Subject: Bench carousel for hand pipettes

We supply consumables to hospital and teaching labs. Our customers lay pipettes on the bench, where they get contaminated or roll off. We want a rotating stand that holds six of them upright, without tips. We expect to sell 30,000 a year. It should cost us no more than €15 to make.

The pipettes weigh up to 200 g and have bodies up to 25 mm thick. Some hang by a rounded collar up to 34 mm across, others by a finger hook up to 20 mm wide. Both reach about 10 mm behind the body and droop toward the end. Up to 250 mm hangs below that point. Labs own mixtures, so any place must accept either kind, changed by the user without tools. Leave at least 25 mm between neighbouring pipettes for gloved fingers.

The stand goes under a shelf 450 mm above the bench, on a spot 210 mm across, and weighs at most 1.2 kg empty. It must turn all the way round in both directions with less than 1 N at the rim of whatever the hand turns. People will carry it loaded in one hand and snatch at it, so allow for a 100 N upward pull. Nothing may come loose when it is turned briskly, say one place in 0.3 s.

It must not tip on a 10° slope with three pipettes side by side, nor, when empty, under a 2 N sideways pull at the height where pipettes hang.

It is used at 5 to 40 °C and wiped with mild cleaner, 70% ethanol or hypochlorite up to 4%. It is also decontaminated by UV, or by 500 ppm hydrogen peroxide gas for three hours. It is never autoclaved. Whatever holds the pipettes must come off for cleaning without tools.

**Design reasoning**

**What the pipettes ask for**

Six pipettes weigh 12 N together. The worst uneven load is three side by side. With a 25 mm body hanging about 72 mm from the axis, that gives 2 N × 72 × (1 + 0.5 + 0.5) = 288 N·mm. A user also presses a pipette home, so I size each place for 10 N, five times the weight.

The hanging point must be 250 mm above whatever lies under the pipette. A low domed base is about 20 mm high there, so 270 mm is the least. I put the hanging lip at about 312 mm for collars and 317 mm for hooks, which leaves some 40 mm below the pipette and still lets a handle fit under the shelf.

**Where to turn it**

I could turn the whole stand on a bearing in the base. But a plain bearing 10 mm tall with 0.15 mm of play lets the pipettes sway 0.15 / 10 × 312 = 4.7 mm each way, and it sits where spills collect. I keep base and column still and turn only a rotor at the top.

The rotor runs on a fixed steel axle in two flanged acetal bushes, 77.5 mm apart between their middles. Ball bearings would turn more easily, but they cost more and dislike bleach. The rotor hangs by the upper bush's flange on the axle's shoulder, at a mean radius of about 5 mm. Even counting the whole stand's weight, friction at 0.2 gives (12 + 9.9) × 0.2 × 5 = 22 N·mm. Three pipettes side by side also press on each bush with 288 / 77.5 = 3.7 N, which adds 3.7 × 0.2 × (4 + 6) = 7 N·mm. Together that is 0.8 N at a 35.5 mm knob radius. Plain bushes are enough.

Pressing a bush into its seat closes its bore, so I turn the journals 0.15 mm under size, to 7.85 and 11.85 mm. The upper journal is 11.4 mm long. Hub and flange take 11 mm of that, which leaves 0.4 mm of end play under a washer clamped by an M5 screw.

**Two kinds of pipette, one holder**

Two kinds of holder would need a second mould and up to twelve holders in each box. At €15 I prefer one holder with a different fork at each end, which the user turns over. The cup fork has a ledge for a collar, the saddle fork a seat for a finger hook. The lower fork steadies the body. Ledge and seat fall 16° and 20° behind rounded lips, so a drooping hook settles inward.

Each holder is 108 mm tall and its back is alike at both ends. Dovetail grooves slide over a 7.5 mm high guide at the top of a rotor face and a 3.5 mm one at the bottom. Because the upper guide is longer, the holder can be hooked in 5 mm high at the top while its foot still clears the lower guide. Then it slides down past a spring tongue, which clicks over a ridge. A 10 N load pulls the top guide outward with only about 10 × 50 / 100 = 5 N.

**A handle that also locks the holders**

A screwed-on handle needs a tool, or loosens as people turn it. I use a bayonet: six lugs drop between six posts on the rotor and turn 30° under their heads. The handle's 58 mm flange then covers the ends of the holders, so none can slide out.

Three spring tongues on the rotor click behind cams in the handle's plug. Six pipettes at 72 mm have an inertia of 0.0062 kg·m². Moving one place in 0.3 s takes about 47 rad/s², or 290 N·mm. I aim for a release of about 640 N·mm, an estimate still to be tested. When the stand is lifted, the lugs rise into pockets 0.5 mm deep, which resist turning further.

At 100 N each lug carries 16.7 N. With the load at its very tip, 2.2 mm out, a section 5.5 × 2.5 mm sees 16.7 × 2.2 / 5.7 = 6.4 MPa.

**Holding axle, column and base together**

The axle is pressed into the column, but a press fit in plastic relaxes and must not carry a lifted stand alone. One long shaft down to the base would be safe, though it means turning about 260 mm of steel. A short axle with a bought M5 rod screwed into it does the same job. The rod pulls the column onto the base with 400 N, four times the snatch load.

Plastic shrinks more than steel. Over 165 mm, cooling by 15 K takes up about 0.18 mm, while rod and column together are strained by only about 0.11 mm. A plain nut could go slack at 5 °C. Two disc springs, compressed 0.7 mm together, keep most of the pull. A 20 mm washer under the axle's shoulder spreads it to about 2 MPa on the column's top.

**Standing still**

The base is 185 mm across. Six silicone feet at 78 mm radius put the nearest tipping line 76.5 mm from the axis. Without ballast the stand weighs about 0.52 kg and would tip at 5.1 × 76.5 / 312 = 1.25 N, so it fails the 2 N pull. A stainless plate 179 mm across and 2.5 mm thick adds 493 g about 5 mm above the bench. It also stiffens the shell, whose ribs rest on it.

**Materials and processes**

At 30,000 a year the shaped pieces are injection moulded. I choose ASA over ABS because it stands UV better. Walls are mostly 2 to 2.5 mm, with draft on the long cores. The rotor needs a hub for a bush near each end, and a core between two hubs would be trapped. So the lower hub is a separate ring, welded in ultrasonically. The knob is hollow, to avoid sink marks, and closed by a welded lid.

The plate is stamped from 304. The axle is turned from 12 mm bar in free-cutting 303. The feet are compression moulded. Bushes, rod, nut, washers, disc springs and screws are bought.

**Putting it together**

1. Push the feet into the plate.
2. Lock the rod into the axle, then press the axle, with its washer, into the column.
3. Set the column on the base; add washer, disc springs and lock nut from below; screw on the plate.
4. Press the upper bush into the rotor, weld on the ring, press in the lower bush.
5. Lower the rotor onto the axle, fit washer and screw, check the end play.
6. Hook in the holders; weld the knob to the stem, then the lid to the knob.
7. Drop in the handle and turn it right.

**Check against the brief**

- Pipette fit: met for the stated shapes, with about 290 mm free below the lip, 35 mm of width in the cup at the ledge and about 27 mm between the saddle's cheeks. A flat hook is a weak spot: the saddle's collar sits 3 to 4 mm further in than the ledge, so such a pipette leans and could slide off the cup. The collar must move out by as much before release.
- Either kind anywhere, and cleaning without tools: met. The handle must come off first.
- Finger room: met. Collars centred about 66 mm out leave 66 − 34 = 32 mm.
- Height, width, mass: met, at 389.5 mm of 450, 185 mm of 210 and 1.01 kg of 1.2.
- Turning force: met by calculation, about 0.8 N against 1 N. Nothing indexes the rotor, so an uneven load can swing it on a sloping bench. Holding it at 10° would take 288 × sin 10° = 50 N·mm, or 1.4 N at the rim, which is too much; I must ask the buyer whether it may swing.
- 100 N pull: lugs and rod hold by calculation, at 6.4 MPa and (400 + 100) / 14.2 = 35 MPa against yields of about 45 and 200 MPa; post heads, the rotor's hub and the welds are to be tested.
- Brisk turning: to be tested. There is no separate lock, so a hard left twist against a held rotor opens the handle. If that happens in use, it needs a catch of its own.
- 10° slope: met. Three pipettes shift the centre of gravity by 18 mm. Even with all the mass at 317 mm, the slope adds 56 mm, and 74 is less than 76.5.
- Sideways pull: met, 9.9 × 76.5 / 317 = 2.4 N.
- 5 to 40 °C, cleaners, UV and peroxide: to be tested, above all ethanol on the stressed ASA at the press fits and bleach on the acetal bushes. The 303 axle resists bleach less well than 304; it sits inside and is only wiped near, never soaked. Whatever fails must change: the axle to 316, the bushes to PVDF, the press fits to a lighter grip.
- Cost: not costed, so the €15 isn't shown; it takes quotes for all pieces and moulds. One holder mould, plain bushes, a short axle and bought hardware serve it.

design.py (build123d, millimetres) builds the pieces and their assembly, and ends with product, the parts list, where each made piece names the folder of its shop programs. Its other words: bodies: what moves as one, the first standing still; joins: how the copies of a body hold; joints: a tree, each at 0 in the pose drawn; after: joints that move first; holds_by: the pair that keeps a setting, or hand, or load; stops: copies that meet at the end of a range; followers: pushed along until they touch; order: each copy with the way it comes from, and how far; show: about six seconds of the product at work; comes_out: pulls right out; limbs: a latch, tab or flap that bends as part of its piece; carries: the load of its use; yearly: how many are made in a year; spec: the ratings, loads, sizes and flows of such a product; turn: leaves its place by turning.

FILE: design.py
"""Carousel stand for six pipettes."""
from functools import cache
from math import cos, radians, sin, tan

from build123d import *


STATIONS, POSE = 6, 6  # holders, and the angle at which the first one stands
PITCH = 360 / STATIONS
CORNER = PITCH / 2  # posts, lugs and seams lie between the stations
WALL, SHELL, RIB = 2, 2.5, 1.2
DRAFT, PLAY = 0.6, 0.1
UP = (Align.CENTER, Align.CENTER, Align.MIN)

# Base; heights above the bench
BASE_R, RIM_Z, RIM_TOP, SEAM_Z = 92.5, 2.5, 11, 45.5
DOME_MID, DOME_TOP, COLLAR_BLEND = (60, 20), 28, 14
SPIGOT_L, DECK_T, KEY_W, KEY_H = 15, 3, 4, 6  # keyed spigot on a ribbed deck, which takes the tie rod's pull
PAD_AT, PAD_D = 6, 5  # the sprue's pad beside the deck's hub
RIBS, RIB_AT, RIB_L = 6, 62, 72  # under the dome
PLATE_R, PLATE_T = 89.5, 2.5  # ballast plate
BOSSES, BOSS_AT, BOSS_D, PILOT_D, PILOT_L, PLATE_HOLE = 3, 50, 7, 2.9, 13.5, 4
FEET, FOOT_AT, FOOT_D, FOOT_H = 6, 78, 20, 3.5
FOOT_STEM, FOOT_HEAD, FOOT_BORE, FOOT_GRIP = 6, 7.4, 3.2, 0.2  # the neck is that much shorter than the plate is thick

# Column, axle, tie rod and bushes
COLUMN_H, COLUMN_R0, COLUMN_R1 = 162, 48.5 / 2, 21
COLUMN_SLOPE = (COLUMN_R0 - COLUMN_R1) / COLUMN_H
SOCKET_L, SOCKET_D, SOCKET_GRIP, LAND_W = 28, 10.6, 0.1, 2.6  # the axle's seat: a drafted hole with four straight lands
AXLE_D, SHANK_D, JOURNAL_D, AXLE_CHAMFER, SHOULDER_EDGE = 12, 10, 8, 0.5, 0.2  # turned from bright bar
JOURNAL_EASE = 0.15  # both journals are that much under size, as the bushes close in their moulded seats
THREAD_D, THREAD_PITCH, THREAD_L, SCREW_HOLE = 5, 0.8, 13, 5.5  # M5 at both ends of the axle
ROD_L, ROD_ENTRY = 160, 9
SPRING_D, SPRING_BORE, SPRING_T, SPRING_H = 15, 5.2, 0.6, 0.7  # DIN 2093 disc springs: 1.05 high free, 400 N as fitted
WASHER_D, WASHER_BORE, WASHER_T = 15, 5.3, 1.2  # DIN 9021 M5
SEAT_D, SEAT_BORE, SEAT_T = 20, 10.5, 2  # ISO 7089 M10, between the axle's shoulder and the column
BUSH_T, BUSH_PLAY, BUSH_GRIP, END_PLAY = 1, 0.08, 0.1, 0.4  # flanged bushes of ISO 3547 sizes, bore E10

# Holder, which mounts either way up; x runs out from the axis, z up from its saddle end
DRUM_R, HOLDER_H, HOLDER_GAP, EDGE_R = 29, 108, 0.7, 0.7
RING_H = 4  # the rim under the holders
PIP, PIP_ANGLE = 0.3, 14  # two pips on each end; the lower pair stands on the ring
CUP_X, CUP_R, CUP_TIP, CUP_MOUTH, CUP_LEAN, DECK_W = 63.5, 20.5, 84, 17.2, 6, 26
CUP_DROP = 5.3  # the rim falls in an arc to the tips
CUP_RIM_R = ((CUP_TIP - DRUM_R - 1) ** 2 + CUP_DROP ** 2) / (2 * CUP_DROP)
LEDGE_X, LEDGE_R, LEDGE_DEPTH, LEDGE_TILT, STRUT_RISE = 78.5, 19.5, 7, 4, 10.5
LEDGE_FALL = 20  # behind its lip the ledge falls toward the drum, which keeps a pipette on it
CHEEK = (24, 12), (55, 14.7), (80, 15.3)  # x and half width of the saddle
SADDLE_X, SADDLE_R, SADDLE_TIP, SADDLE_H, CROWN_Z = 70, 16, 77, 17, -21
SEAT_LIP_Z, SEAT_LIP_R = 2, 2.5  # the saddle's seat rises to a rounded lip as the ledge does
CROWN_AXIS = Axis((0, 0, CROWN_Z), (1, 0, 0))  # the saddle arches about it from cheek to cheek

# Rotor: a hexagonal sleeve with a dovetail at each end of each face
FLAT, BORE_FLAT, ROTOR_H, RING_T = 22, 20.4, HOLDER_H + 2 * PIP + END_PLAY, 2.5
GUIDE_T, GUIDE_NECK, GUIDE_HEAD, GUIDE_PLAY = 2.3, 8.2, 10, 0.15
GUIDE_H, LOW_GUIDE_H = 7.5, 3.5  # the upper guide is the longer, so a holder hooks in at the top before its foot is pressed home
LEAD, LEAD_H, CHANNEL_MOUTH = 0.5, 0.8, 11.9  # lead-ins; half width of the flared channel that steers a holder onto its guides
WINDOW_W, SILL_Z, HUB_TOP, HUB_H, HUB_WALL, STUD_D = 10, 96, 86, 10, 3, 3.6
RING_SPIGOT, RING_SEAT, DRAIN_R = 6.5, 3, 17.5  # height of the ring's spigot and of its bush's straight seat; it drains between its spokes
LATCH_X, LATCH_T, LATCH_TIP, LATCH_W, LATCH_H = 22.3, 2.6, 1.1, 9, 21.5  # a tapered spring tongue on the ring for each holder
CATCH_X, CATCH_Z, CATCH = 25.1, 16.5, 1.4  # the holder's ridge, and how deep the tongue's nose lies over it
NOSE_Z = PIP + CATCH_Z + CATCH + 0.3
HOOK, LIFT = 5, GUIDE_H + 1  # how high a holder stands when it is hooked in, and when it is free of both guides

# Bayonet
PLUG_R, PLUG_BORE, LUG_R, LUG_W, LUG_H, HEAD_T = 17.3, 15.8, 19.5, 5.5, 2.5, 2.2
POCKET, LUG_PLAY = 0.5, 0.15  # the carried stand hangs with each lug in a pocket; play as the lug passes the pocket's lip
DETENT_ANGLES = 90, 210, 330  # three spring tongues between the rotor's spokes
DETENT_X, DETENT_T, DETENT_W, DETENT_H, NOSE_H = 10.8, 2.9, 9, 20.5, 3
CAM_R, CAM_START, CAM_END, DETENT = 14.8, 3.7, 17, 0.8  # cams in the plug's bore, in degrees from the lock; they bend a tongue by DETENT, 0.1 when locked
UNLOCK, OPEN_STOP = CORNER, 36.5  # turns that bring the lugs to the middle of the windows, and to their far sides
PLUG_L = HEAD_T + POCKET + LUG_PLAY + LUG_H

# Handle
FLANGE_T, STEM_H, STEM_R0, STEM_R1 = 3.5, 46.5, 19, 18
KNOB_R, KNOB_H, LID_H, LID_SEAM = 35.5, 17.5, 5, 0.3
FLARE = (21.5, 8.5), (29, 13), (32, 13.8)  # radius and height along the knob's underside
NECK_L, LIP_R, LIP_H = 6, 33.8, 1  # steps that locate the two welds

# Ultrasonic welds: a bead, drawn as moulded, melts into a trap in the other piece until the outer lands meet
BEAD_W, BEAD_H, TRAP_W, TRAP_H = 0.6, 0.45, 1, 0.15

# Heights in the assembly
COLUMN_TOP = SEAM_Z + COLUMN_H
ROTOR_Z = COLUMN_TOP + RING_H
HOLDER_Z = ROTOR_Z + PIP
STEM_Z = ROTOR_Z + ROTOR_H
KNOB_Z = STEM_Z + STEM_H
LID_Z = KNOB_Z + KNOB_H
AXLE_Z = COLUMN_TOP - SOCKET_L
SHOULDER_Z = ROTOR_Z + HUB_TOP - HUB_H - BUSH_T  # the rotor hangs here, so only its hub and one flange set the end play
AXLE_TOP = ROTOR_Z + HUB_TOP + END_PLAY
AXLE_L, SHANK_L, JOURNAL_L = AXLE_TOP - AXLE_Z, SOCKET_L + SEAT_T, AXLE_TOP - SHOULDER_Z
DECK_Z = SEAM_Z - DECK_T
NUT_Z = DECK_Z - WASHER_T - 2 * SPRING_H


def lean(height):
    """How far a drafted wall leans over that height."""
    return height * tan(radians(DRAFT))


def polar(r, angle):
    return r * cos(radians(angle)), r * sin(radians(angle))


def border(faces, others):
    """The edges at which two sets of faces meet."""
    return [edge for edge in faces.edges() if edge in others.edges()]


BOSS_XY = [polar(BOSS_AT, k * 360 / BOSSES) for k in range(BOSSES)]
FOOT_XY = [polar(FOOT_AT, (k + 0.5) * 360 / FEET) for k in range(FEET)]


def make_base():
    spigot_r, hub_r = COLUMN_R0 - SHELL - PLAY, SCREW_HOLE / 2 + DECK_T
    top_r, top_z = spigot_r - COLUMN_SLOPE * SPIGOT_L, SEAM_Z + SPIGOT_L
    collar_r = COLUMN_R0 + COLUMN_SLOPE * (SEAM_Z - DOME_TOP)
    plate_top = Plane.XY.offset(FOOT_H + PLATE_T)
    with BuildPart() as hollow:  # ribbed underside with three screw bosses
        with BuildSketch(Plane.XZ) as section:
            with BuildLine():
                dome = ThreePointArc((BASE_R - SHELL - 0.2, RIM_TOP - WALL), (DOME_MID[0], DOME_MID[1] - SHELL), (collar_r - SHELL, DOME_TOP - WALL))
                Polyline(dome @ 1, (COLUMN_R0 - SHELL, DECK_Z), (0, DECK_Z), (0, RIM_Z), (BASE_R - SHELL, RIM_Z), dome @ 0)
            make_face()
            for corner, radius in (dome @ 1, COLLAR_BLEND + SHELL), (dome @ 0, 0.6), ((spigot_r, DECK_Z), 1.2):
                fillet(section.vertices().sort_by_distance(corner)[0], radius)
        revolve()
        with BuildSketch(plate_top):
            with PolarLocations(RIB_AT, RIBS):
                Rectangle(RIB_L, RIB)
            with Locations(*BOSS_XY):
                Circle(BOSS_D / 2)
        extrude(amount=DOME_TOP, taper=-DRAFT, mode=Mode.SUBTRACT)
    with BuildPart() as base:
        with BuildSketch(Plane.XZ) as section:
            with BuildLine():
                dome = ThreePointArc((BASE_R - 0.2, RIM_TOP), DOME_MID, (collar_r, DOME_TOP))
                Polyline(dome @ 1, (COLUMN_R0, SEAM_Z), (spigot_r, SEAM_Z), (top_r, top_z - LEAD_H), (top_r - LEAD, top_z),
                         (top_r - WALL, top_z), (top_r - WALL - lean(SPIGOT_L), SEAM_Z), (hub_r + lean(SPIGOT_L), SEAM_Z), (hub_r, top_z),
                         (SCREW_HOLE / 2, top_z), (SCREW_HOLE / 2 + lean(top_z), RIM_Z), (BASE_R, RIM_Z), dome @ 0)
            make_face()
            for corner, radius in (dome @ 1, COLLAR_BLEND), (dome @ 0, 1.2):
                fillet(section.vertices().sort_by_distance(corner)[0], radius)
        revolve()
        with BuildSketch(Plane.XY.offset(SEAM_Z)), Locations((spigot_r, 0)):
            Rectangle(2, KEY_W)
        extrude(amount=KEY_H, taper=DRAFT)
        with BuildSketch(Plane.XY.offset(SEAM_Z)):
            with PolarLocations((hub_r + top_r - WALL) / 2, RIBS):
                Rectangle(top_r - hub_r, WALL)
            with Locations((PAD_AT, 0)):
                Circle(PAD_D / 2)
        extrude(amount=SPIGOT_L, taper=DRAFT)
        add(hollow.part, mode=Mode.SUBTRACT)
        with Locations(plate_top), Locations(*BOSS_XY):
            Cone(PILOT_D / 2, PILOT_D / 2 - lean(PILOT_L), PILOT_L, align=UP, mode=Mode.SUBTRACT)
    return base.part


def make_foot_plate():
    with BuildPart() as plate:
        with BuildSketch():
            Circle(PLATE_R)
            with Locations(*BOSS_XY):
                Circle(PLATE_HOLE / 2, mode=Mode.SUBTRACT)
            with Locations(*FOOT_XY):
                Circle(FOOT_STEM / 2, mode=Mode.SUBTRACT)
        extrude(amount=PLATE_T)
    return plate.part


def make_foot():
    """A pad with a mushroom head; a pin in its bore stretches the head and pushes it through the plate."""
    head_z = FOOT_H + PLATE_T - FOOT_GRIP
    with BuildPart() as foot:
        Cylinder(FOOT_D / 2, FOOT_H, align=UP)
        fillet(foot.edges().sort_by(Axis.Z)[0], 1)
        Cylinder(FOOT_STEM / 2, head_z, align=UP)
        with Locations((0, 0, head_z)):
            Cylinder(FOOT_HEAD / 2, 0.8, align=UP)
            with Locations((0, 0, 0.8)):
                Cone(FOOT_HEAD / 2, 2, 3, align=UP)
        Cone(FOOT_BORE / 2, FOOT_BORE / 2 - 0.3, head_z + 1.5, align=UP, mode=Mode.SUBTRACT)
    return foot.part


def make_column():
    socket_z, ceiling = COLUMN_H - SOCKET_L, COLUMN_H - SHELL
    with BuildPart() as hollow:  # the axle's socket hangs from the top on four ribs
        Cone(COLUMN_R0 - SHELL, COLUMN_R0 - SHELL - COLUMN_SLOPE * ceiling, ceiling, align=UP)
        with BuildSketch(Plane.XY.offset(socket_z)):
            Circle(SHANK_D / 2 + SHELL)
            for angle in (45, -45):
                Rectangle(2 * COLUMN_R0, RIB, rotation=angle)
        extrude(amount=SOCKET_L, taper=-DRAFT, mode=Mode.SUBTRACT)
        with BuildSketch(), Locations((COLUMN_R0 - SHELL, 0)):
            Rectangle(2, KEY_W + 2 * PLAY)
        extrude(amount=KEY_H + 0.5, taper=DRAFT)
    with BuildPart() as seat:
        Cone(SOCKET_D / 2, SOCKET_D / 2 + lean(SOCKET_L), SOCKET_L, align=UP)
        with PolarLocations(SOCKET_D / 2, 4, 45):
            Box(2, LAND_W, SOCKET_L, align=UP, mode=Mode.SUBTRACT)
        Cylinder((SHANK_D - SOCKET_GRIP) / 2, SOCKET_L, align=UP)
    with BuildPart() as column:
        Cone(COLUMN_R0, COLUMN_R1, COLUMN_H, align=UP)
        add(hollow.part, mode=Mode.SUBTRACT)
        with Locations((0, 0, socket_z)):
            add(seat.part, mode=Mode.SUBTRACT)
    return column.part


def make_axle():
    # A straight knurl on the shank bites into the column's lands; it is drawn plain
    with BuildPart() as axle:
        with Locations((0, 0, SHANK_L)):
            Cylinder((AXLE_D - JOURNAL_EASE) / 2, AXLE_L - SHANK_L - JOURNAL_L, align=UP)
        chamfer(axle.edges().filter_by(GeomType.CIRCLE), SHOULDER_EDGE)
        Cylinder(SHANK_D / 2, SHANK_L, align=UP)
        Cylinder((JOURNAL_D - JOURNAL_EASE) / 2, AXLE_L, align=UP)
        rims = axle.edges().filter_by(GeomType.CIRCLE).sort_by(Axis.Z)
        chamfer([rims[0], rims[-1]], AXLE_CHAMFER)
        with Locations(Pos(Z=AXLE_L), Rot(X=180)):
            Hole(THREAD_D / 2, THREAD_L)
            Hole((THREAD_D - THREAD_PITCH) / 2, THREAD_L + 2 * THREAD_PITCH)
    return axle.part


def weld_bead(x, z, way=1):
    """The section of the energy director on a land whose inner edge is at x, z; it points up or down."""
    return [(x + TRAP_W / 2 + way * dx, z + way * dz) for dx, dz in ((-BEAD_W / 2, 0), (BEAD_W / 2, 0), (0, BEAD_H))]


def dovetail(root, height):
    """A guide from x = root outward; its flanks lean 45 degrees, and its top is chamfered all round."""
    with BuildPart() as guide:
        for z, inset in (0, 0), (height - LEAD_H, lean(height - LEAD_H)), (height, LEAD):
            back, face, neck, head = root + inset, FLAT + GUIDE_T - inset, GUIDE_NECK - 1.5 * inset, GUIDE_HEAD - 2.5 * inset
            half = [(back, neck + back - FLAT), (FLAT + head - neck, head), (face, head)]
            with BuildSketch(Plane.XY.offset(z)):
                Polygon(*[(x, -y) for x, y in half], *half[::-1], align=None)
        loft(ruled=True)
    return guide.part


@cache
def rotor_bore():
    """The sleeve's inside, less the head of each post: a lug passes under a chamfered lip into a pocket, where a wall stops it."""
    side, lip = LUG_W / 2, HEAD_T + POCKET
    with BuildPart() as head:
        with BuildSketch(Plane.YZ.offset(PLUG_BORE)):
            Polygon((-7, 0), (-7, -PLUG_L), (-side, -PLUG_L), (-side, -HEAD_T), (side + PLAY, -HEAD_T), (side + POCKET, -lip),
                    (4.2, -lip), (7, 1.6 - lip), (7, 0), align=None)
        extrude(amount=8)
    with BuildPart() as bore:
        with BuildSketch():
            RegularPolygon(BORE_FLAT, STATIONS, major_radius=False, rotation=CORNER)
        extrude(amount=ROTOR_H - 1, taper=DRAFT)
        with BuildSketch() as trap:
            RegularPolygon(BORE_FLAT + TRAP_W, STATIONS, major_radius=False, rotation=CORNER)
            fillet(trap.vertices(), 2)
        extrude(amount=TRAP_H)
        with Locations((0, 0, ROTOR_H)), PolarLocations(0, STATIONS, CORNER):
            add(head.part, mode=Mode.SUBTRACT)
    return bore.part


@cache
def rotor_crown():
    """The room between the six posts: a window in each face, and the mouth for the handle's plug."""
    depth, mouth = ROTOR_H - HUB_TOP, PLUG_R + 2 * PLAY
    with BuildPart() as crown:
        with BuildSketch(Plane.XY.offset(ROTOR_H)), PolarLocations(FLAT - 1, STATIONS):
            Rectangle(14, WINDOW_W)
        extrude(amount=SILL_Z - ROTOR_H, taper=DRAFT)
        with Locations((0, 0, HUB_TOP)):
            Cone(mouth - lean(depth), mouth, depth, align=UP)
        with Locations((0, 0, ROTOR_H - 0.8)):
            Cone(PLUG_R, PLUG_R + 0.8, 0.8, align=UP)
    return crown.part


def make_rotor():
    guide, tongues = dovetail(FLAT - 1, GUIDE_H), (len(DETENT_ANGLES), DETENT_ANGLES[0])
    seat_r = (JOURNAL_D - BUSH_GRIP) / 2 + BUSH_T
    with BuildPart() as detent:
        for z in (0, DETENT_H):
            with BuildSketch(Plane.XY.offset(z)), Locations((DETENT_X + DETENT_T / 2 + 1.5 * lean(z), 0)):
                Rectangle(DETENT_T - lean(z), DETENT_W - 2 * lean(z))
        loft()
        with BuildSketch(Plane.XY.offset(DETENT_H)), Locations((CAM_R + DETENT, 0)):
            Polygon((0, -0.25), (0, 0.25), (-2, 2.25), (-2, -2.25), align=None)
        extrude(amount=-NOSE_H)
        chamfer(detent.edges().group_by(Axis.Z)[-1].sort_by(Axis.X)[-1], 0.5)
    with BuildPart() as rotor:
        with BuildSketch() as section:
            RegularPolygon(FLAT, STATIONS, major_radius=False, rotation=CORNER)
            fillet(section.vertices(), 2)
        extrude(amount=ROTOR_H - GUIDE_H)
        with BuildSketch(Plane.XY.offset(ROTOR_H - GUIDE_H)):
            add(section.sketch)
        extrude(amount=GUIDE_H, taper=DRAFT)
        with Locations((0, 0, ROTOR_H - GUIDE_H)), PolarLocations(0, STATIONS):
            add(guide)
        add(rotor_bore(), mode=Mode.SUBTRACT)
        with BuildSketch(Plane.XY.offset(SILL_Z)):  # hub on six spokes, and a bridge for each detent
            Circle(seat_r + HUB_WALL)
            with PolarLocations(BORE_FLAT / 2, STATIONS):
                Rectangle(BORE_FLAT, SHELL)
        extrude(amount=HUB_TOP - HUB_H - SILL_Z, taper=DRAFT)
        add(rotor_crown(), mode=Mode.SUBTRACT)
        with BuildSketch(Plane.XY.offset(HUB_TOP)), PolarLocations(DETENT_X + DETENT_T / 2, *tongues):
            Rectangle(DETENT_T, 14)
        extrude(amount=-HUB_H, taper=DRAFT)
        with Locations((0, 0, HUB_TOP)), PolarLocations(0, *tongues):
            add(detent.part)
        Hole(seat_r)
    return rotor.part


@cache
def latch_windows():
    """An opening through the ring under each latch's nose."""
    with BuildPart() as windows:
        with BuildSketch(Plane.XY.offset(-RING_H)), PolarLocations(LATCH_X + LATCH_T + 0.9, STATIONS):
            Rectangle(2, LATCH_W + 0.5)
        extrude(amount=RING_H + NOSE_Z, taper=DRAFT)
    return windows.part


def make_rotor_ring():
    """Carries the lower bush: the holders stand on its top, z = 0, and its rim shows under them."""
    face, nose, seat_r = LATCH_X + LATCH_T, CATCH_X + CATCH, (AXLE_D - BUSH_GRIP) / 2 + BUSH_T
    with BuildPart() as bead:
        with BuildSketch(Plane.XZ):
            Polygon(*weld_bead(BORE_FLAT, 0), align=None)
        extrude(amount=BORE_FLAT * tan(radians(CORNER)), both=True)
    with BuildPart() as guide:
        add(dovetail(FLAT + PLAY, LOW_GUIDE_H))
        with BuildSketch(), Locations((LATCH_X, 0)):
            Rectangle(LATCH_W, LATCH_W + 2)
        extrude(amount=LOW_GUIDE_H, taper=-DRAFT, mode=Mode.SUBTRACT)
    with BuildPart() as latch:
        with BuildSketch(Plane.XZ):
            Polygon((LATCH_X, 0), (face, 0), (CATCH_X, NOSE_Z - CATCH), (nose, NOSE_Z), (nose, NOSE_Z + 0.5),
                    (face, LATCH_H), (face - LATCH_TIP, LATCH_H), align=None)
        extrude(amount=LATCH_W, both=True)
        with BuildSketch(), Locations((face, 0)):
            Rectangle(LATCH_W, LATCH_W)
        extrude(amount=LATCH_H, taper=DRAFT, mode=Mode.INTERSECT)
    with BuildPart() as ring:
        with BuildSketch(Plane.XZ) as section:
            Polygon((DRAIN_R, 0), (DRAIN_R + 0.1, -RING_T), (DRUM_R - WALL - 0.1, -RING_T), (DRUM_R - WALL, -RING_H),
                    (DRUM_R, -RING_H), (DRUM_R - 0.1, 0), align=None)
            fillet(section.vertices().sort_by_distance((DRUM_R, 0))[0], 0.3)
        revolve()
        with BuildSketch():  # spigot, hub and spokes
            RegularPolygon(BORE_FLAT - PLAY, STATIONS, major_radius=False, rotation=CORNER)
            RegularPolygon(BORE_FLAT - WALL, STATIONS, major_radius=False, rotation=CORNER, mode=Mode.SUBTRACT)
            Circle(seat_r + HUB_WALL)
            with PolarLocations(BORE_FLAT / 2, STATIONS):
                Rectangle(BORE_FLAT - WALL, WALL)
        extrude(amount=RING_SPIGOT, taper=DRAFT)
        chamfer(ring.faces().sort_by(Axis.Z)[-1].outer_wire().edges(), LEAD)
        Hole(seat_r)
        with Locations((0, 0, RING_SEAT)):
            Cone(seat_r, seat_r + 2 * PLAY, RING_SPIGOT, align=UP, mode=Mode.SUBTRACT)
        add(latch_windows(), mode=Mode.SUBTRACT)
        with PolarLocations(0, STATIONS):
            add([latch.part, guide.part, bead.part])
    return ring.part


def cup_cone(inset):
    """The cup's wall, or its inside: round at the back, with arms that close in toward the mouth."""
    r, mouth = CUP_R - inset, (CUP_TIP + 2 + inset, CUP_MOUTH - 0.8 - 1.45 * inset)
    with BuildPart() as cone:
        with BuildSketch(Plane.XY.offset(HOLDER_H)):
            with BuildLine():
                ThreePointArc((CUP_X, -r), (CUP_X - r, 0), (CUP_X, r))
                for side in (1, -1):
                    TangentArc((CUP_X, side * r), (mouth[0], side * mouth[1]), tangent=(1, 0))
                Line(mouth, (mouth[0], -mouth[1]))
            make_face()
        extrude(amount=-25, taper=CUP_LEAN)
    return cone.part


@cache
def cup_hollow():
    """The room for a pipette's collar, which hooks over the rounded lip of a ledge; its mouth rounds the cup's rim."""
    with BuildPart() as ledge:
        with BuildSketch(Plane.XZ) as section:
            Polygon((15, -23), (50, -23), (50, (LEDGE_R - 50) * tan(radians(LEDGE_FALL))), (LEDGE_R, 0), align=None)
            fillet(section.vertices().sort_by_distance((LEDGE_R, 0))[0], 6)
        revolve()
    with BuildPart() as hollow:
        add(cup_cone(WALL / 2))
        with BuildSketch(Plane.XZ), Locations((DRUM_R + 1, HOLDER_H - CUP_RIM_R)):
            Circle(CUP_RIM_R)
        extrude(amount=CUP_R + 1, both=True, taper=DRAFT, mode=Mode.SUBTRACT)
        add(cup_cone(WALL))
        rim = hollow.faces().filter_by(lambda face: face.normal_at().Z < -0.9 and face.center().Z > HOLDER_H - CUP_DROP)
        walls = hollow.faces().filter_by(lambda face: face.bounding_box().size.Z > 20 and face.bounding_box().size.X > 10)
        fillet(border(rim, walls), EDGE_R)
        add(cup_cone(WALL - 0.4), mode=Mode.INTERSECT)
        with Locations(Location((LEDGE_X, 0, HOLDER_H - LEDGE_DEPTH), (0, LEDGE_TILT, 0))):
            add(ledge.part, mode=Mode.SUBTRACT)
        seat = hollow.faces().filter_by(lambda face: face.normal_at().Z < -0.3 and CUP_DROP < HOLDER_H - face.center().Z < 20)
        walls = hollow.faces().filter_by(lambda face: face.bounding_box().max.Z > HOLDER_H - CUP_DROP)
        fillet(border(seat, walls), WALL)
    return hollow.part


def cup_fork():
    """A cup on a deck, a strut and a middle web; the pocket at each side runs on under the ledge."""
    top, beside_web = HOLDER_H, Plane.XZ.offset(RIB / 2)
    with BuildPart() as side:
        with BuildSketch(Plane.XZ) as outline:
            with BuildLine():
                belly = ThreePointArc((FLAT, top - 23.5), (60, top - 16), (CUP_TIP, top - 12.5))
                rim = TangentArc((DRUM_R + 1, top), (CUP_TIP, top - CUP_DROP), tangent=(1, 0))
                Line(belly @ 1, rim @ 1)
                Polyline(rim @ 0, (FLAT, top), belly @ 0)
            make_face()
            fillet(outline.vertices().group_by(Axis.X)[-1], 1.2)
        extrude(amount=CUP_R + 1, both=True, taper=DRAFT)
    with BuildPart() as pockets:
        with BuildSketch(beside_web):
            Polygon((FLAT, top - 14), (58, top - 14), (58, top - 3.3), (FLAT, top - 1.8), align=None)
        extrude(amount=CUP_R, taper=-DRAFT)
        add(cup_cone(0), mode=Mode.SUBTRACT)
        for out, reach in (0, 57), (CUP_R, 65):
            with BuildSketch(beside_web.offset(out)):
                with BuildLine():
                    floor = PolarLine((FLAT, top - 21 - lean(out)), reach - FLAT, STRUT_RISE, length_mode=LengthMode.HORIZONTAL)
                    roof = PolarLine((FLAT, top - 8.7 + lean(out)), reach - FLAT - 5, -LEDGE_TILT, length_mode=LengthMode.HORIZONTAL)
                    TangentArc(roof @ 1, floor @ 1, tangent=roof % 1)
                    Line(roof @ 0, floor @ 0)
                make_face()
        loft()
        mirror(about=Plane.XZ)
    with BuildPart() as fork:
        with BuildSketch(Plane.XY.offset(top)), Locations((42, 0)):
            Rectangle(36, DECK_W)
        extrude(amount=-25)
        add(cup_cone(0))
        fillet([fork.edges().sort_by_distance((48, y, top - 8))[0] for y in (-DECK_W / 2, DECK_W / 2)], 8)
        add(side.part, mode=Mode.INTERSECT)
        add(pockets.part, mode=Mode.SUBTRACT)
        deck = fork.faces().filter_by(lambda face: face.normal_at().Z > 0.9 and face.center().Z > top - 4)
        flanks = fork.faces().filter_by(lambda face: abs(face.normal_at().Y) > 0.3)
        fillet(border(deck, flanks), EDGE_R)
    return fork.part


def saddle_plan(inset):
    """The outline of the saddle's cheeks, or of the room between them."""
    with BuildSketch() as plan:
        with BuildLine():
            cheeks = [ThreePointArc(*[(x, side * (y - inset)) for x, y in CHEEK]) for side in (-1, 1)]
            for end in (0, 1):
                Line(cheeks[0] @ end, cheeks[1] @ end)
        make_face()
    return plan.sketch


def saddle_trough(grow):
    """The crowned trough behind the saddle's collar; grown by a wall, its skin is the seat for a finger hook."""
    with BuildPart() as trough:
        with BuildSketch(Plane.XY.offset(CROWN_Z)) as section:
            top, dip = 30 - CROWN_Z, (42.5 - 0.8 * grow, 7 - grow - CROWN_Z)
            Polygon((32 - 1.1 * grow, top), dip, (100, dip[1]), (100, top), align=None)
            fillet(section.vertices().sort_by_distance(dip)[0], 10 + grow)
        revolve(axis=CROWN_AXIS, revolution_arc=180)
        with Locations((SADDLE_X, 0, -10)):
            Cone(SADDLE_R - grow + 0.5, SADDLE_R - grow - 0.7, 45, align=UP, mode=Mode.SUBTRACT)
        collar = trough.faces().filter_by(GeomType.CONE).sort_by(Axis.X)[-1]
        fillet(collar.edges().filter_by(lambda edge: edge.bounding_box().max.Z < SADDLE_H), 2.5 + grow)
        split(bisect_by=Plane.YZ.offset(SADDLE_X), keep=Keep.BOTTOM)
    return trough.part


@cache
def saddle_hollow():
    """The room between the cheeks: under the seat, inside the collar, and two pockets beside a rib at the root."""
    r = SADDLE_R - WALL
    with BuildPart() as lip:
        with BuildSketch(Plane.YZ) as section:
            Polygon((r, SEAT_LIP_Z), (r + 12, SEAT_LIP_Z + 12 * tan(radians(LEDGE_FALL))), (r + 12, 20), (r - 0.4, 20), align=None)
            fillet(section.vertices().sort_by(Axis.Y)[0], SEAT_LIP_R)
        revolve(revolution_arc=180)
    with BuildPart() as hollow:
        with BuildSketch():
            add(saddle_plan(WALL - 0.2))
            Circle(DRUM_R - lean(SADDLE_H + 1), mode=Mode.SUBTRACT)
        extrude(amount=SADDLE_H + 1, taper=DRAFT)
        add(saddle_trough(WALL), mode=Mode.SUBTRACT)
        with Locations((SADDLE_X, 0, 0)):
            add(lip.part, mode=Mode.SUBTRACT)
        with BuildSketch(Plane.XY.offset(10)), Locations((34, 0)):
            Rectangle(14, 1.6)
        extrude(amount=SADDLE_H, taper=-DRAFT, mode=Mode.SUBTRACT)
    return hollow.part


def saddle_fork():
    """Two cheeks that sweep up to their tips, with the seat and a half-round collar between them."""
    with BuildPart() as fork:
        extrude(saddle_plan(0), SADDLE_H + 1, dir=(0, 0, 1))
        with BuildSketch(Plane.XZ) as outline:
            with BuildLine():
                sweep_up = TangentArc((45, 0), (SADDLE_TIP, 2.5), tangent=(1, 0))
                Polyline(sweep_up @ 1, (SADDLE_TIP, 9.3), (50, 12.6), (FLAT, 2 * SADDLE_H), (FLAT, 0), sweep_up @ 0)
            make_face()
            for corner, radius in (sweep_up @ 1, 3.5), ((SADDLE_TIP, 9.3), 1.5):
                fillet(outline.vertices().sort_by_distance(corner)[0], radius)
        extrude(amount=SADDLE_R, both=True, taper=DRAFT, mode=Mode.INTERSECT)
        add(saddle_trough(0), mode=Mode.SUBTRACT)
        with BuildSketch(Plane.XZ):  # the root is arched like the trough
            Polygon((FLAT, SADDLE_H + 0.5), (46, SADDLE_H - 3), (46, 30), (FLAT, 30), align=None)
        revolve(axis=CROWN_AXIS, mode=Mode.SUBTRACT)
        flanks = fork.faces().filter_by(GeomType.CYLINDER).filter_by(lambda face: abs(face.normal_at().Y) > 0.95)
        fillet(flanks.edges().filter_by_position(Axis.X, DRUM_R, SADDLE_TIP), EDGE_R)
    return fork.part


@cache
def holder_body():
    """A sixth of the drum with both forks, before it is hollowed."""
    edge = HOLDER_GAP / 2 / sin(radians(CORNER))
    with BuildPart() as body:
        with BuildSketch() as section:
            with Locations((edge, 0)):
                Polygon((0, 0), polar(40, -CORNER), polar(40, CORNER), align=None)
            Circle(DRUM_R, mode=Mode.INTERSECT)
            split(bisect_by=Plane.YZ.offset(FLAT + PLAY))
            fillet(section.vertices().filter_by(lambda v: abs(v.Y) > 13), 0.4)
        extrude(amount=HOLDER_H)
        add([cup_fork(), saddle_fork()])
        with Locations(Pos(Z=HOLDER_H), Rot(X=180)), PolarLocations(DRUM_R - 1, 2, -PIP_ANGLE, 4 * PIP_ANGLE):
            Cone(0.9, 0.8, PIP, align=UP)
    return body.part


@cache
def back_hollow():
    """The flared channel along the back, less the sprue's stud in the middle and a ridge for the latch near each end."""
    length, flare = HOLDER_H - 2 * (GUIDE_H - PIP), (CHANNEL_MOUTH - GUIDE_HEAD - LEAD) / GUIDE_T
    with BuildPart() as hollow:
        for depth in (0, DRUM_R - FLAT):
            with BuildSketch(Plane.YZ.offset(FLAT + depth)), Locations((0, HOLDER_H / 2)):
                Rectangle(2 * (CHANNEL_MOUTH - flare * depth), length - 2 * lean(depth))
        loft(ruled=True)
        Cylinder(DRUM_R - WALL, HOLDER_H, align=UP, rotation=(0, 0, 180), mode=Mode.INTERSECT)
        with BuildSketch(Plane.XZ), Locations((CATCH_X, CATCH_Z), (CATCH_X, HOLDER_H - CATCH_Z)):
            Polygon((0, 0.25), (0, -0.25), (1, -1.25), (2.5, -1.3), (2.5, 1.3), (1, 1.25), align=None)
        extrude(amount=LATCH_W / 2, both=True, mode=Mode.SUBTRACT)
        with Locations(Location((FLAT + PLAY, 0, HOLDER_H / 2), (0, 90, 0))):
            Cone(STUD_D / 2, STUD_D / 2 + 0.1, 6, align=UP, mode=Mode.SUBTRACT)
    return hollow.part


@cache
def guide_hollows():
    """The dovetail groove at the lower and at the upper end of the back, with a chamfered mouth."""
    with BuildPart() as groove:
        for z, ease in (0, LEAD), (LEAD, 1.5 * lean(GUIDE_H - LEAD)), (GUIDE_H, 0):
            neck = GUIDE_NECK + GUIDE_PLAY + ease
            with BuildSketch(Plane.XY.offset(z)):
                Polygon((FLAT, -neck), (FLAT + 6, -neck - 6), (FLAT + 6, neck + 6), (FLAT, neck), align=None)
        loft(ruled=True)
        Cone(DRUM_R - WALL, DRUM_R - WALL - lean(GUIDE_H), GUIDE_H, align=UP, rotation=(0, 0, 180), mode=Mode.INTERSECT)
    return groove.part, Location((0, 0, HOLDER_H), (180, 0, 0)) * groove.part


def make_holder():
    with BuildPart() as holder:
        add(holder_body())
        for hollow in cup_hollow(), saddle_hollow(), back_hollow(), *guide_hollows():
            add(hollow, mode=Mode.SUBTRACT)
    return holder.part


def make_stem():
    bore_r = STEM_R1 - WALL
    with BuildSketch() as cam:  # a steep flank that holds the lock, a land that brakes, and an easy flank to lock over
        with BuildLine():
            land = CenterArc((0, 0), CAM_R, -CAM_END, CAM_END - CAM_START)
            Polyline(land @ 1, polar(CAM_R + 1.7, 6.2 - CAM_START), polar(CAM_R + 1.7, -10.5 - CAM_END), land @ 0)
        make_face()
    with BuildPart() as stem:
        with BuildSketch(Plane.XZ) as section:
            Polygon((0, -PLUG_L), (STUD_D / 2, -PLUG_L), (STUD_D / 2 + 0.3, 0),  # the sprue's stud
                    (PLUG_BORE, 0), (PLUG_BORE + lean(PLUG_L), -PLUG_L), (PLUG_R, -PLUG_L), (PLUG_R, 0),
                    (DRUM_R, 0), (DRUM_R - 0.1, FLANGE_T), (STEM_R0, FLANGE_T), (STEM_R1, STEM_H),
                    (bore_r, STEM_H), (bore_r - lean(STEM_H), FLANGE_T), (0, FLANGE_T), align=None)
            fillet(section.vertices().filter_by_position(Axis.Y, FLANGE_T - 0.1, FLANGE_T + 0.1).sort_by(Axis.X)[1:], 0.8)
            Polygon(*weld_bead(bore_r, STEM_H), align=None)
        revolve()
        with BuildSketch(Plane.XY.offset(-PLUG_L)):  # bayonet lugs
            with PolarLocations(LUG_R, STATIONS, CORNER):
                Rectangle(6, LUG_W)
            Circle(LUG_R, mode=Mode.INTERSECT)
        extrude(amount=LUG_H)
        with BuildSketch(), PolarLocations(0, STATIONS, CORNER):
            add(cam.sketch)
        extrude(amount=PLUG_L, dir=(0, 0, -1), taper=DRAFT)
    return stem.part


def make_knob():
    neck_r, trap_r = STEM_R1 - WALL - PLAY, STEM_R1 - WALL + TRAP_W
    with BuildPart() as knob:
        with BuildSketch(Plane.XZ):
            with BuildLine():
                flare = ThreePointArc((STEM_R1, 0), *FLARE[:2])
                rim = TangentArc(flare @ 1, FLARE[2], tangent=flare % 1)
                edge = TangentArc(rim @ 1, (KNOB_R - 0.2, KNOB_H), tangent=rim % 1)
                inside = ThreePointArc((neck_r - 0.1, 2), (20, 10.2), (28.5, 15.2))
                Polyline(edge @ 1, (LIP_R + TRAP_W, KNOB_H), (LIP_R + TRAP_W, KNOB_H - TRAP_H), (LIP_R, KNOB_H - TRAP_H),
                         (LIP_R, KNOB_H - LIP_H - 0.2), inside @ 1)
                Polyline(inside @ 0, (neck_r - WALL, 0.5), (neck_r - WALL - 0.1, WALL - NECK_L), (0, WALL - NECK_L), (0, -NECK_L),
                         (neck_r - lean(NECK_L), -NECK_L), (neck_r, TRAP_H), (trap_r, TRAP_H), (trap_r, 0), flare @ 0)
            make_face()
        revolve()
    return knob.part


def make_knob_lid():
    lip_r = LIP_R - PLAY
    with BuildPart() as lid:
        with BuildSketch(Plane.XZ) as section:
            with BuildLine():
                top = TangentArc((0, LID_H), (KNOB_R - 0.1, LID_H - 0.6), tangent=(1, 0))
                under = TangentArc((0, LID_H - SHELL), (lip_r - 1.5, LID_H - SHELL - 0.5), tangent=(1, 0))
                Polyline(top @ 1, (KNOB_R, LID_SEAM), (KNOB_R - LID_SEAM, 0), (lip_r, 0), (lip_r, -LIP_H), (lip_r - RIB, -LIP_H), under @ 1)
                Line(top @ 0, under @ 0)
            make_face()
            for corner, radius in (top @ 1, 2.5), (under @ 1, 0.6):
                fillet(section.vertices().sort_by_distance(corner)[0], radius)
            Polygon(*weld_bead(LIP_R, 0, -1), align=None)
        revolve()
    return lid.part


def make_washer(d, bore, t):
    with BuildPart() as washer:
        Cylinder(d / 2, t, align=UP)
        Hole(bore / 2)
    return washer.part


def make_bush(shaft, flange, length):
    with BuildPart() as bush:
        Cylinder(flange / 2, BUSH_T, align=UP)
        Cylinder(shaft / 2 + BUSH_T, length, align=UP)
        chamfer(bush.edges().sort_by(Axis.Z)[-1], 0.4)
        Hole((shaft + BUSH_PLAY) / 2)
        chamfer(bush.edges().group_by(Axis.Z)[0].sort_by(SortBy.RADIUS)[0], 0.4)
    return bush.part


def make_disc_spring():
    with BuildPart() as spring:
        with BuildSketch(Plane.XZ):
            Polygon((SPRING_BORE / 2, 0), (SPRING_D / 2, SPRING_H - SPRING_T), (SPRING_D / 2, SPRING_H), (SPRING_BORE / 2, SPRING_T), align=None)
        revolve()
    return spring.part


def make_tie_rod():
    with BuildPart() as rod, Locations((0, 0, -ROD_L)):
        Cylinder(THREAD_D / 2, ROD_L, align=UP)
        chamfer(rod.edges().filter_by(GeomType.CIRCLE), 0.6)
    return rod.part


def make_nut():
    with BuildPart() as nut:
        with BuildSketch():
            RegularPolygon(4, 6, major_radius=False)
        extrude(amount=4.7)
        Cylinder(3.7, 6.2, align=UP)
        Hole(THREAD_D / 2)
    return nut.part


def make_screw(d, length, head_d, head_h):
    """A pan head with a cross recess."""
    with BuildPart() as screw:
        Cylinder(head_d / 2, head_h, align=UP)
        fillet(screw.edges().sort_by(Axis.Z)[-1], head_h / 2)
        with Locations((0, 0, -length)):
            Cylinder(d / 2, length, align=UP)
        with BuildSketch(Plane.XY.offset(head_h)):
            Rectangle(d, d / 5)
            Rectangle(d / 5, d)
        extrude(amount=-head_h / 2, mode=Mode.SUBTRACT)
    return screw.part


def on_rotor(z, station=0):
    return Location((0, 0, z), (0, 0, POSE + station * PITCH))


def at_station(station, r, z):
    return [*polar(r, POSE + station * PITCH), z]


def detent_limb(name, angle):
    """The spring tongue at that angle on the rotor, which bends about its root."""
    side = DETENT_W / 2 + 0.05
    corners = [Vector(x, y).rotate(Axis.Z, angle) for x in (DETENT_X - 1, DETENT_X + DETENT_T + 0.3) for y in (-side, side)]
    xs, ys, _ = zip(*corners, Vector(polar(PLUG_BORE, angle)))
    return {"name": name, "of": "Rotor-1", "box": [[min(xs), min(ys), HUB_TOP + 0.1], [max(xs), max(ys), HUB_TOP + DETENT_H + 0.1]],
            "at": [*polar(DETENT_X + DETENT_T / 2, POSE + angle), ROTOR_Z + HUB_TOP], "axis": [*polar(1, POSE + angle - 90), 0], "range": [0, 2.8]}

if __name__ == "__main__":
    foot, holder, base_screw = make_foot(), make_holder(), make_screw(3.5, 13, 6.6, 2.9)
    washer, disc_spring = make_washer(WASHER_D, WASHER_BORE, WASHER_T), make_disc_spring()
    assembly = Compound(children=[
        Location() * make_base(),  # Base-1
        Location((0, 0, FOOT_H)) * make_foot_plate(),  # Foot plate-1
        *[Location(xy) * foot for xy in FOOT_XY],  # Foot
        *[Location((*xy, FOOT_H), (180, 0, 0)) * base_screw for xy in BOSS_XY],  # Base screw
        Location((0, 0, SEAM_Z)) * make_column(),  # Column-1
        Location((0, 0, AXLE_Z)) * make_axle(),  # Axle-1
        Location((0, 0, COLUMN_TOP)) * make_washer(SEAT_D, SEAT_BORE, SEAT_T),  # Axle washer-1
        Location((0, 0, AXLE_Z + ROD_ENTRY)) * make_tie_rod(),  # Tie rod-1
        Location((0, 0, DECK_Z - WASHER_T)) * washer,  # Washer-1
        Location((0, 0, DECK_Z - WASHER_T), (180, 0, 0)) * disc_spring,  # Disc spring-1
        Location((0, 0, NUT_Z)) * disc_spring,  # Disc spring-2
        Location((0, 0, NUT_Z), (180, 0, 0)) * make_nut(),  # Nut-1
        on_rotor(ROTOR_Z) * make_rotor(),  # Rotor-1
        on_rotor(ROTOR_Z) * make_rotor_ring(),  # Rotor ring-1
        Location((0, 0, ROTOR_Z - BUSH_T)) * make_bush(AXLE_D, 20, 7),  # Lower bush-1
        Location((0, 0, SHOULDER_Z)) * make_bush(JOURNAL_D, 15, 10),  # Upper bush-1
        Location((0, 0, AXLE_TOP)) * washer,  # Washer-2
        Location((0, 0, AXLE_TOP + WASHER_T)) * make_screw(THREAD_D, 10, 9.5, 3.7),  # Rotor screw-1
        *[on_rotor(HOLDER_Z, k) * holder for k in range(STATIONS)],  # Holder
        on_rotor(STEM_Z) * make_stem(),  # Stem-1
        on_rotor(KNOB_Z) * make_knob(),  # Knob-1
        on_rotor(LID_Z) * make_knob_lid(),  # Knob lid-1
    ])

ABOVE, BELOW = [0, 0, 1], [0, 0, -1]
HOLDERS = [f"Holder-{k + 1}" for k in range(STATIONS)]
FOOT_NAMES = [f"Foot-{k + 1}" for k in range(FEET)]
DETENTS, HANDLE_LIFT = ["rear detent", "left detent", "right detent"], 120
PIPETTE_N = 2  # the weight of a 200 g pipette
KNOB_RIM, DECK, LEDGE = [KNOB_R, 0, LID_Z], at_station(0, 36, HOLDER_Z + HOLDER_H - 1), at_station(0, 56, HOLDER_Z + HOLDER_H - 9)
SEAT = at_station(1, SADDLE_X - SADDLE_R, HOLDER_Z + SEAT_LIP_Z + 1)
GREY, BLUE = "#dbe3e4 plastic", "#1a56a0 plastic"
STAINLESS = {"material": "stainless steel 304", "finish": "stainless steel"}
product = {
    "name": "Carousel stand for six pipettes",
    "yearly": 30000,
    "pieces": {
        **{name: {"folder": name.lower().replace(" ", "_"), "material": "ASA", "finish": BLUE if "Knob" in name else GREY}
           for name in ("Base", "Column", "Rotor", "Rotor ring", "Holder", "Stem", "Knob", "Knob lid")},
        "Foot plate": {"folder": "foot_plate", **STAINLESS},
        "Foot": {"folder": "foot", "material": "silicone", "finish": "light grey rubber"},
        "Axle": {"folder": "axle", "material": "stainless steel 303", "finish": "stainless steel"},
        "Lower bush": {"bought": "flanged plastic plain bush 12 x 14 x 7, flange 20 x 1", "material": "acetal (POM)", "finish": "white plastic", "grams": 0.6},
        "Upper bush": {"bought": "flanged plastic plain bush 8 x 10 x 10, flange 15 x 1", "material": "acetal (POM)", "finish": "white plastic", "grams": 0.5},
        "Disc spring": {"bought": "disc spring DIN 2093 15 x 5.2 x 0.6, 1.05 free, 400 N", "material": "stainless spring steel 301", "finish": "stainless steel", "grams": 0.7},
        "Washer": {"bought": "large washer DIN 9021 M5, 5.3 x 15 x 1.2", **STAINLESS, "grams": 1.5},
        "Axle washer": {"bought": "ISO7089 M10", **STAINLESS},
        "Base screw": {"bought": "TAPPING 3.5x13", **STAINLESS},
        "Tie rod": {"bought": f"ROD M5x{ROD_L}", **STAINLESS},  # thread-locked in the axle
        "Nut": {"bought": "ISO7040 M5", **STAINLESS},  # one turn past snug
        "Rotor screw": {"bought": "ISO7045 M5x10 with thread-locking patch", **STAINLESS},
    },
    "bodies": {"stand": ["Base-1"], "rotor": ["Rotor-1", "Rotor ring-1", "Lower bush-1", "Upper bush-1", *HOLDERS[1:]],
               "handle": ["Stem-1", "Knob-1", "Knob lid-1"], "holder": ["Holder-1"]},
    # The welds are ultrasonic
    "joins": [["Axle-1", "Column-1", "press"], ["Lower bush-1", "Rotor ring-1", "press"], ["Upper bush-1", "Rotor-1", "press"],
              ["Rotor ring-1", "Rotor-1", "weld"], ["Knob-1", "Stem-1", "weld"], ["Knob lid-1", "Knob-1", "weld"],
              *[[name, "Foot plate-1", "snap"] for name in FOOT_NAMES], *[[name, "Rotor ring-1", "snap"] for name in HOLDERS[1:]]],
    "joints": [
        {"name": "carousel", "type": "hinge", "on": "stand", "moves": "rotor", "at": [0, 0, COLUMN_TOP], "axis": ABOVE},
        # Detents and pockets hold it locked; the hand holds it once it is lifted
        {"name": "bayonet", "type": "turn-slide", "on": "rotor", "moves": "handle", "at": [0, 0, STEM_Z], "axis": ABOVE,
         "range": {"turn": [0, OPEN_STOP], "slide": [0, HANDLE_LIFT]}, "after": {"bayonet.turn": UNLOCK}, "comes_out": True, "holds_by": "hand"},
        # Latch and flange hold it down; the hand holds it once it is lifted; after LIFT it also comes away outward
        {"name": "holder", "type": "slide", "on": "rotor", "moves": "holder", "at": at_station(0, FLAT, STEM_Z), "axis": ABOVE,
         "range": [0, ROTOR_H], "after": {"bayonet.turn": UNLOCK, "bayonet.slide": HANDLE_LIFT}, "comes_out": True, "holds_by": "hand"}],
    "limbs": [
        {"name": "latch", "of": "Rotor ring-1", "box": [[LATCH_X - 1, -LATCH_W / 2 - 0.5, 0.1], [DRUM_R, LATCH_W / 2 + 0.5, LATCH_H + 1]],
         "at": at_station(0, LATCH_X + LATCH_T / 2, ROTOR_Z), "axis": [*polar(1, POSE - 90), 0], "range": [0, 4.6]},
        *map(detent_limb, DETENTS, DETENT_ANGLES)],
    "followers": [{"joint": "latch", "between": ["latch", "Holder-1"], "toward": -1},
                  *[{"joint": name, "between": [name, "Stem-1"], "toward": -1} for name in DETENTS]],
    "stops": [*[{"joint": "bayonet.turn", "at": at, "between": ["Stem-1", "Rotor-1"]} for at in (0, OPEN_STOP)],
              {"joint": "holder", "at": 0, "between": ["Holder-1", "Rotor ring-1"]}],
    "order": [
        {"put": ["Base-1"]},
        {"group": "axle", "steps": [{"put": ["Axle-1"]}, {"put": ["Axle washer-1"], "from": BELOW, "travel": 35}, {"put": ["Tie rod-1"], "from": BELOW, "travel": 15},
                                    {"put": ["Column-1"], "from": BELOW, "travel": 185}]},
        {"put": ["@axle"], "from": ABOVE, "travel": 40},
        *[{"put": [name], "from": BELOW, "travel": 45} for name in ("Washer-1", "Disc spring-1", "Disc spring-2", "Nut-1")],
        {"group": "plate", "steps": [{"put": ["Foot plate-1"]}, {"put": FOOT_NAMES, "from": BELOW, "travel": 10}]},
        {"put": ["@plate"], "from": BELOW, "travel": 15},
        {"put": [f"Base screw-{k + 1}" for k in range(BOSSES)], "from": BELOW, "travel": 20},
        {"group": "rotor", "steps": [{"put": ["Rotor-1"]}, {"put": ["Upper bush-1"], "from": BELOW, "travel": 90},
                                     {"put": ["Rotor ring-1"], "from": BELOW, "travel": 25}, {"put": ["Lower bush-1"], "from": BELOW, "travel": 15}]},
        {"put": ["@rotor"], "from": ABOVE, "travel": 105},
        {"put": ["Washer-2"], "from": ABOVE, "travel": 25},
        {"put": ["Rotor screw-1"], "from": ABOVE, "travel": 30},
        *[{"put": [name], "path": [[0, 0, LIFT], at_station(k, 40, 0)]} for k, name in enumerate(HOLDERS)],
        {"group": "handle", "steps": [{"put": ["Stem-1"]}, {"put": ["Knob-1"], "from": ABOVE, "travel": 10}, {"put": ["Knob lid-1"], "from": ABOVE, "travel": 5}]},
        {"put": ["@handle"], "turn": {"at": [0, 0, STEM_Z], "axis": ABOVE, "angle": UNLOCK}, "from": ABOVE, "travel": 15}],
    "show": [{"move": {"carousel": 180}, "seconds": 2}, {"move": {"bayonet.turn": UNLOCK}, "seconds": 0.5}, {"move": {"bayonet.slide": HANDLE_LIFT}, "seconds": 0.6},
             {"move": {"holder": 60}, "seconds": 0.5}, {"move": {"holder": 0}, "seconds": 0.5},
             {"move": {"bayonet.slide": 0}, "seconds": 0.6}, {"move": {"bayonet.turn": 0}, "seconds": 0.5}, {"move": {"carousel": 360}, "seconds": 1.5}],
    "carries": [{"on": HOLDERS, "newtons": PIPETTE_N * STATIONS}],
    "spec": {
        "size": [2 * BASE_R, 2 * BASE_R, LID_Z + LID_H], "grams": 1010,
        "mates": [], "wetted": [], "meets": ["water", "ethanol", "bleach"], "range_c": [5, 40],  # forks and guides follow no public standard
        "loads": [{"on": "Knob-1", "newtons": 100, "way": ABOVE},
                  {"on": "Holder-1", "newtons": 5 * PIPETTE_N, "way": BELOW, "at": LEDGE},
                  {"on": "Holder-2", "newtons": 5 * PIPETTE_N, "way": ABOVE, "at": SEAT}],  # the saddle's load once a holder is turned over
        # Forces are those of the empty stand; to hang or take a pipette the hand grips it, not the holder; "lift" raises the whole stand
        "acts": [
            {"act": "hang pipette", "mate": "pipette", "grip": "Holder-1", "at": LEDGE, "hold": "Base-1",
             "by": ["weight of the pipette"], "curve": [[0, -PIPETTE_N], [11, -PIPETTE_N], [12, 0]], "source": "worked"},
            {"act": "turn carousel", "joint": "carousel", "from": 0, "to": PITCH, "grip": "Knob-1", "at": KNOB_RIM, "hold": "Base-1",
             "by": [["Upper bush-1", "Axle-1"]], "curve": [[0, 0], [1, 2.4], [3, 2], [PITCH, 2]], "source": "worked"},
            {"act": "take pipette", "mate": "pipette", "grip": "Holder-1", "at": LEDGE, "hold": "Base-1",
             "by": ["weight of the pipette"], "curve": [[0, 0], [1, PIPETTE_N], [12, PIPETTE_N]], "source": "worked"},
            {"act": "lift", "mate": "bench", "grip": "Knob-1", "at": KNOB_RIM, "by": ["weight"], "curve": [[0, 0], [1, 9.9], [100, 9.9]], "source": "worked"},
            {"act": "unlock handle", "joint": "bayonet.turn", "from": 0, "to": UNLOCK, "grip": "Knob-1", "at": KNOB_RIM, "hold": "Holder-2",
             "by": [*DETENTS, ["Stem-1", "Rotor-1"]], "curve": [[0, 70], [3, 640], [4, 125], [18, 125], [19, -85], [23, 5], [UNLOCK, 5]], "source": "worked"},
            {"act": "take handle off", "joint": "bayonet.slide", "from": 0, "to": 30, "grip": "Knob-1", "at": KNOB_RIM, "hold": "Holder-2",
             "by": ["weight"], "curve": [[0, 0.5], [30, 0.5]], "source": "worked"},
            {"act": "draw holder up", "joint": "holder", "from": 0, "to": LIFT, "grip": "Holder-1", "at": DECK, "hold": "Holder-4",
             "by": ["latch", ["Holder-1", "Rotor ring-1"]], "curve": [[0, 0.2], [1.4, 16], [1.6, 6], [2.4, 6], [4.2, 0.2], [LIFT, 0.2]], "source": "worked"},
            {"act": "turn holder over", "mate": "rotor", "grip": "Holder-1", "at": DECK, "hold": "Holder-4",
             "by": ["weight of the holder"], "curve": [[0, 0], [90, 8], [180, 0]], "source": "worked"},
            {"act": "push holder down", "joint": "holder", "from": HOOK, "to": 0, "grip": "Holder-1", "at": DECK, "hold": "Holder-4",
             "by": ["latch", ["Holder-1", "Rotor ring-1"]], "curve": [[HOOK, 0], [4.2, 0], [2.5, 13], [2.3, 6], [1.5, 6], [1.2, -2], [0, 0]], "source": "worked"},
            {"act": "seat handle", "joint": "bayonet.slide", "from": 30, "to": 0, "grip": "Knob-1", "at": KNOB_RIM, "hold": "Holder-2",
             "by": ["weight"], "curve": [[30, -0.5], [0, -0.5]], "source": "worked"},
            {"act": "lock handle", "joint": "bayonet.turn", "from": UNLOCK, "to": 0, "grip": "Knob-1", "at": KNOB_RIM, "hold": "Holder-2",
             "by": [*DETENTS, ["Stem-1", "Rotor-1"]], "curve": [[UNLOCK, 5], [23, 5], [18, 380], [17, 125], [4, 125], [2.5, -180], [0, 0]], "source": "worked"}]},
}
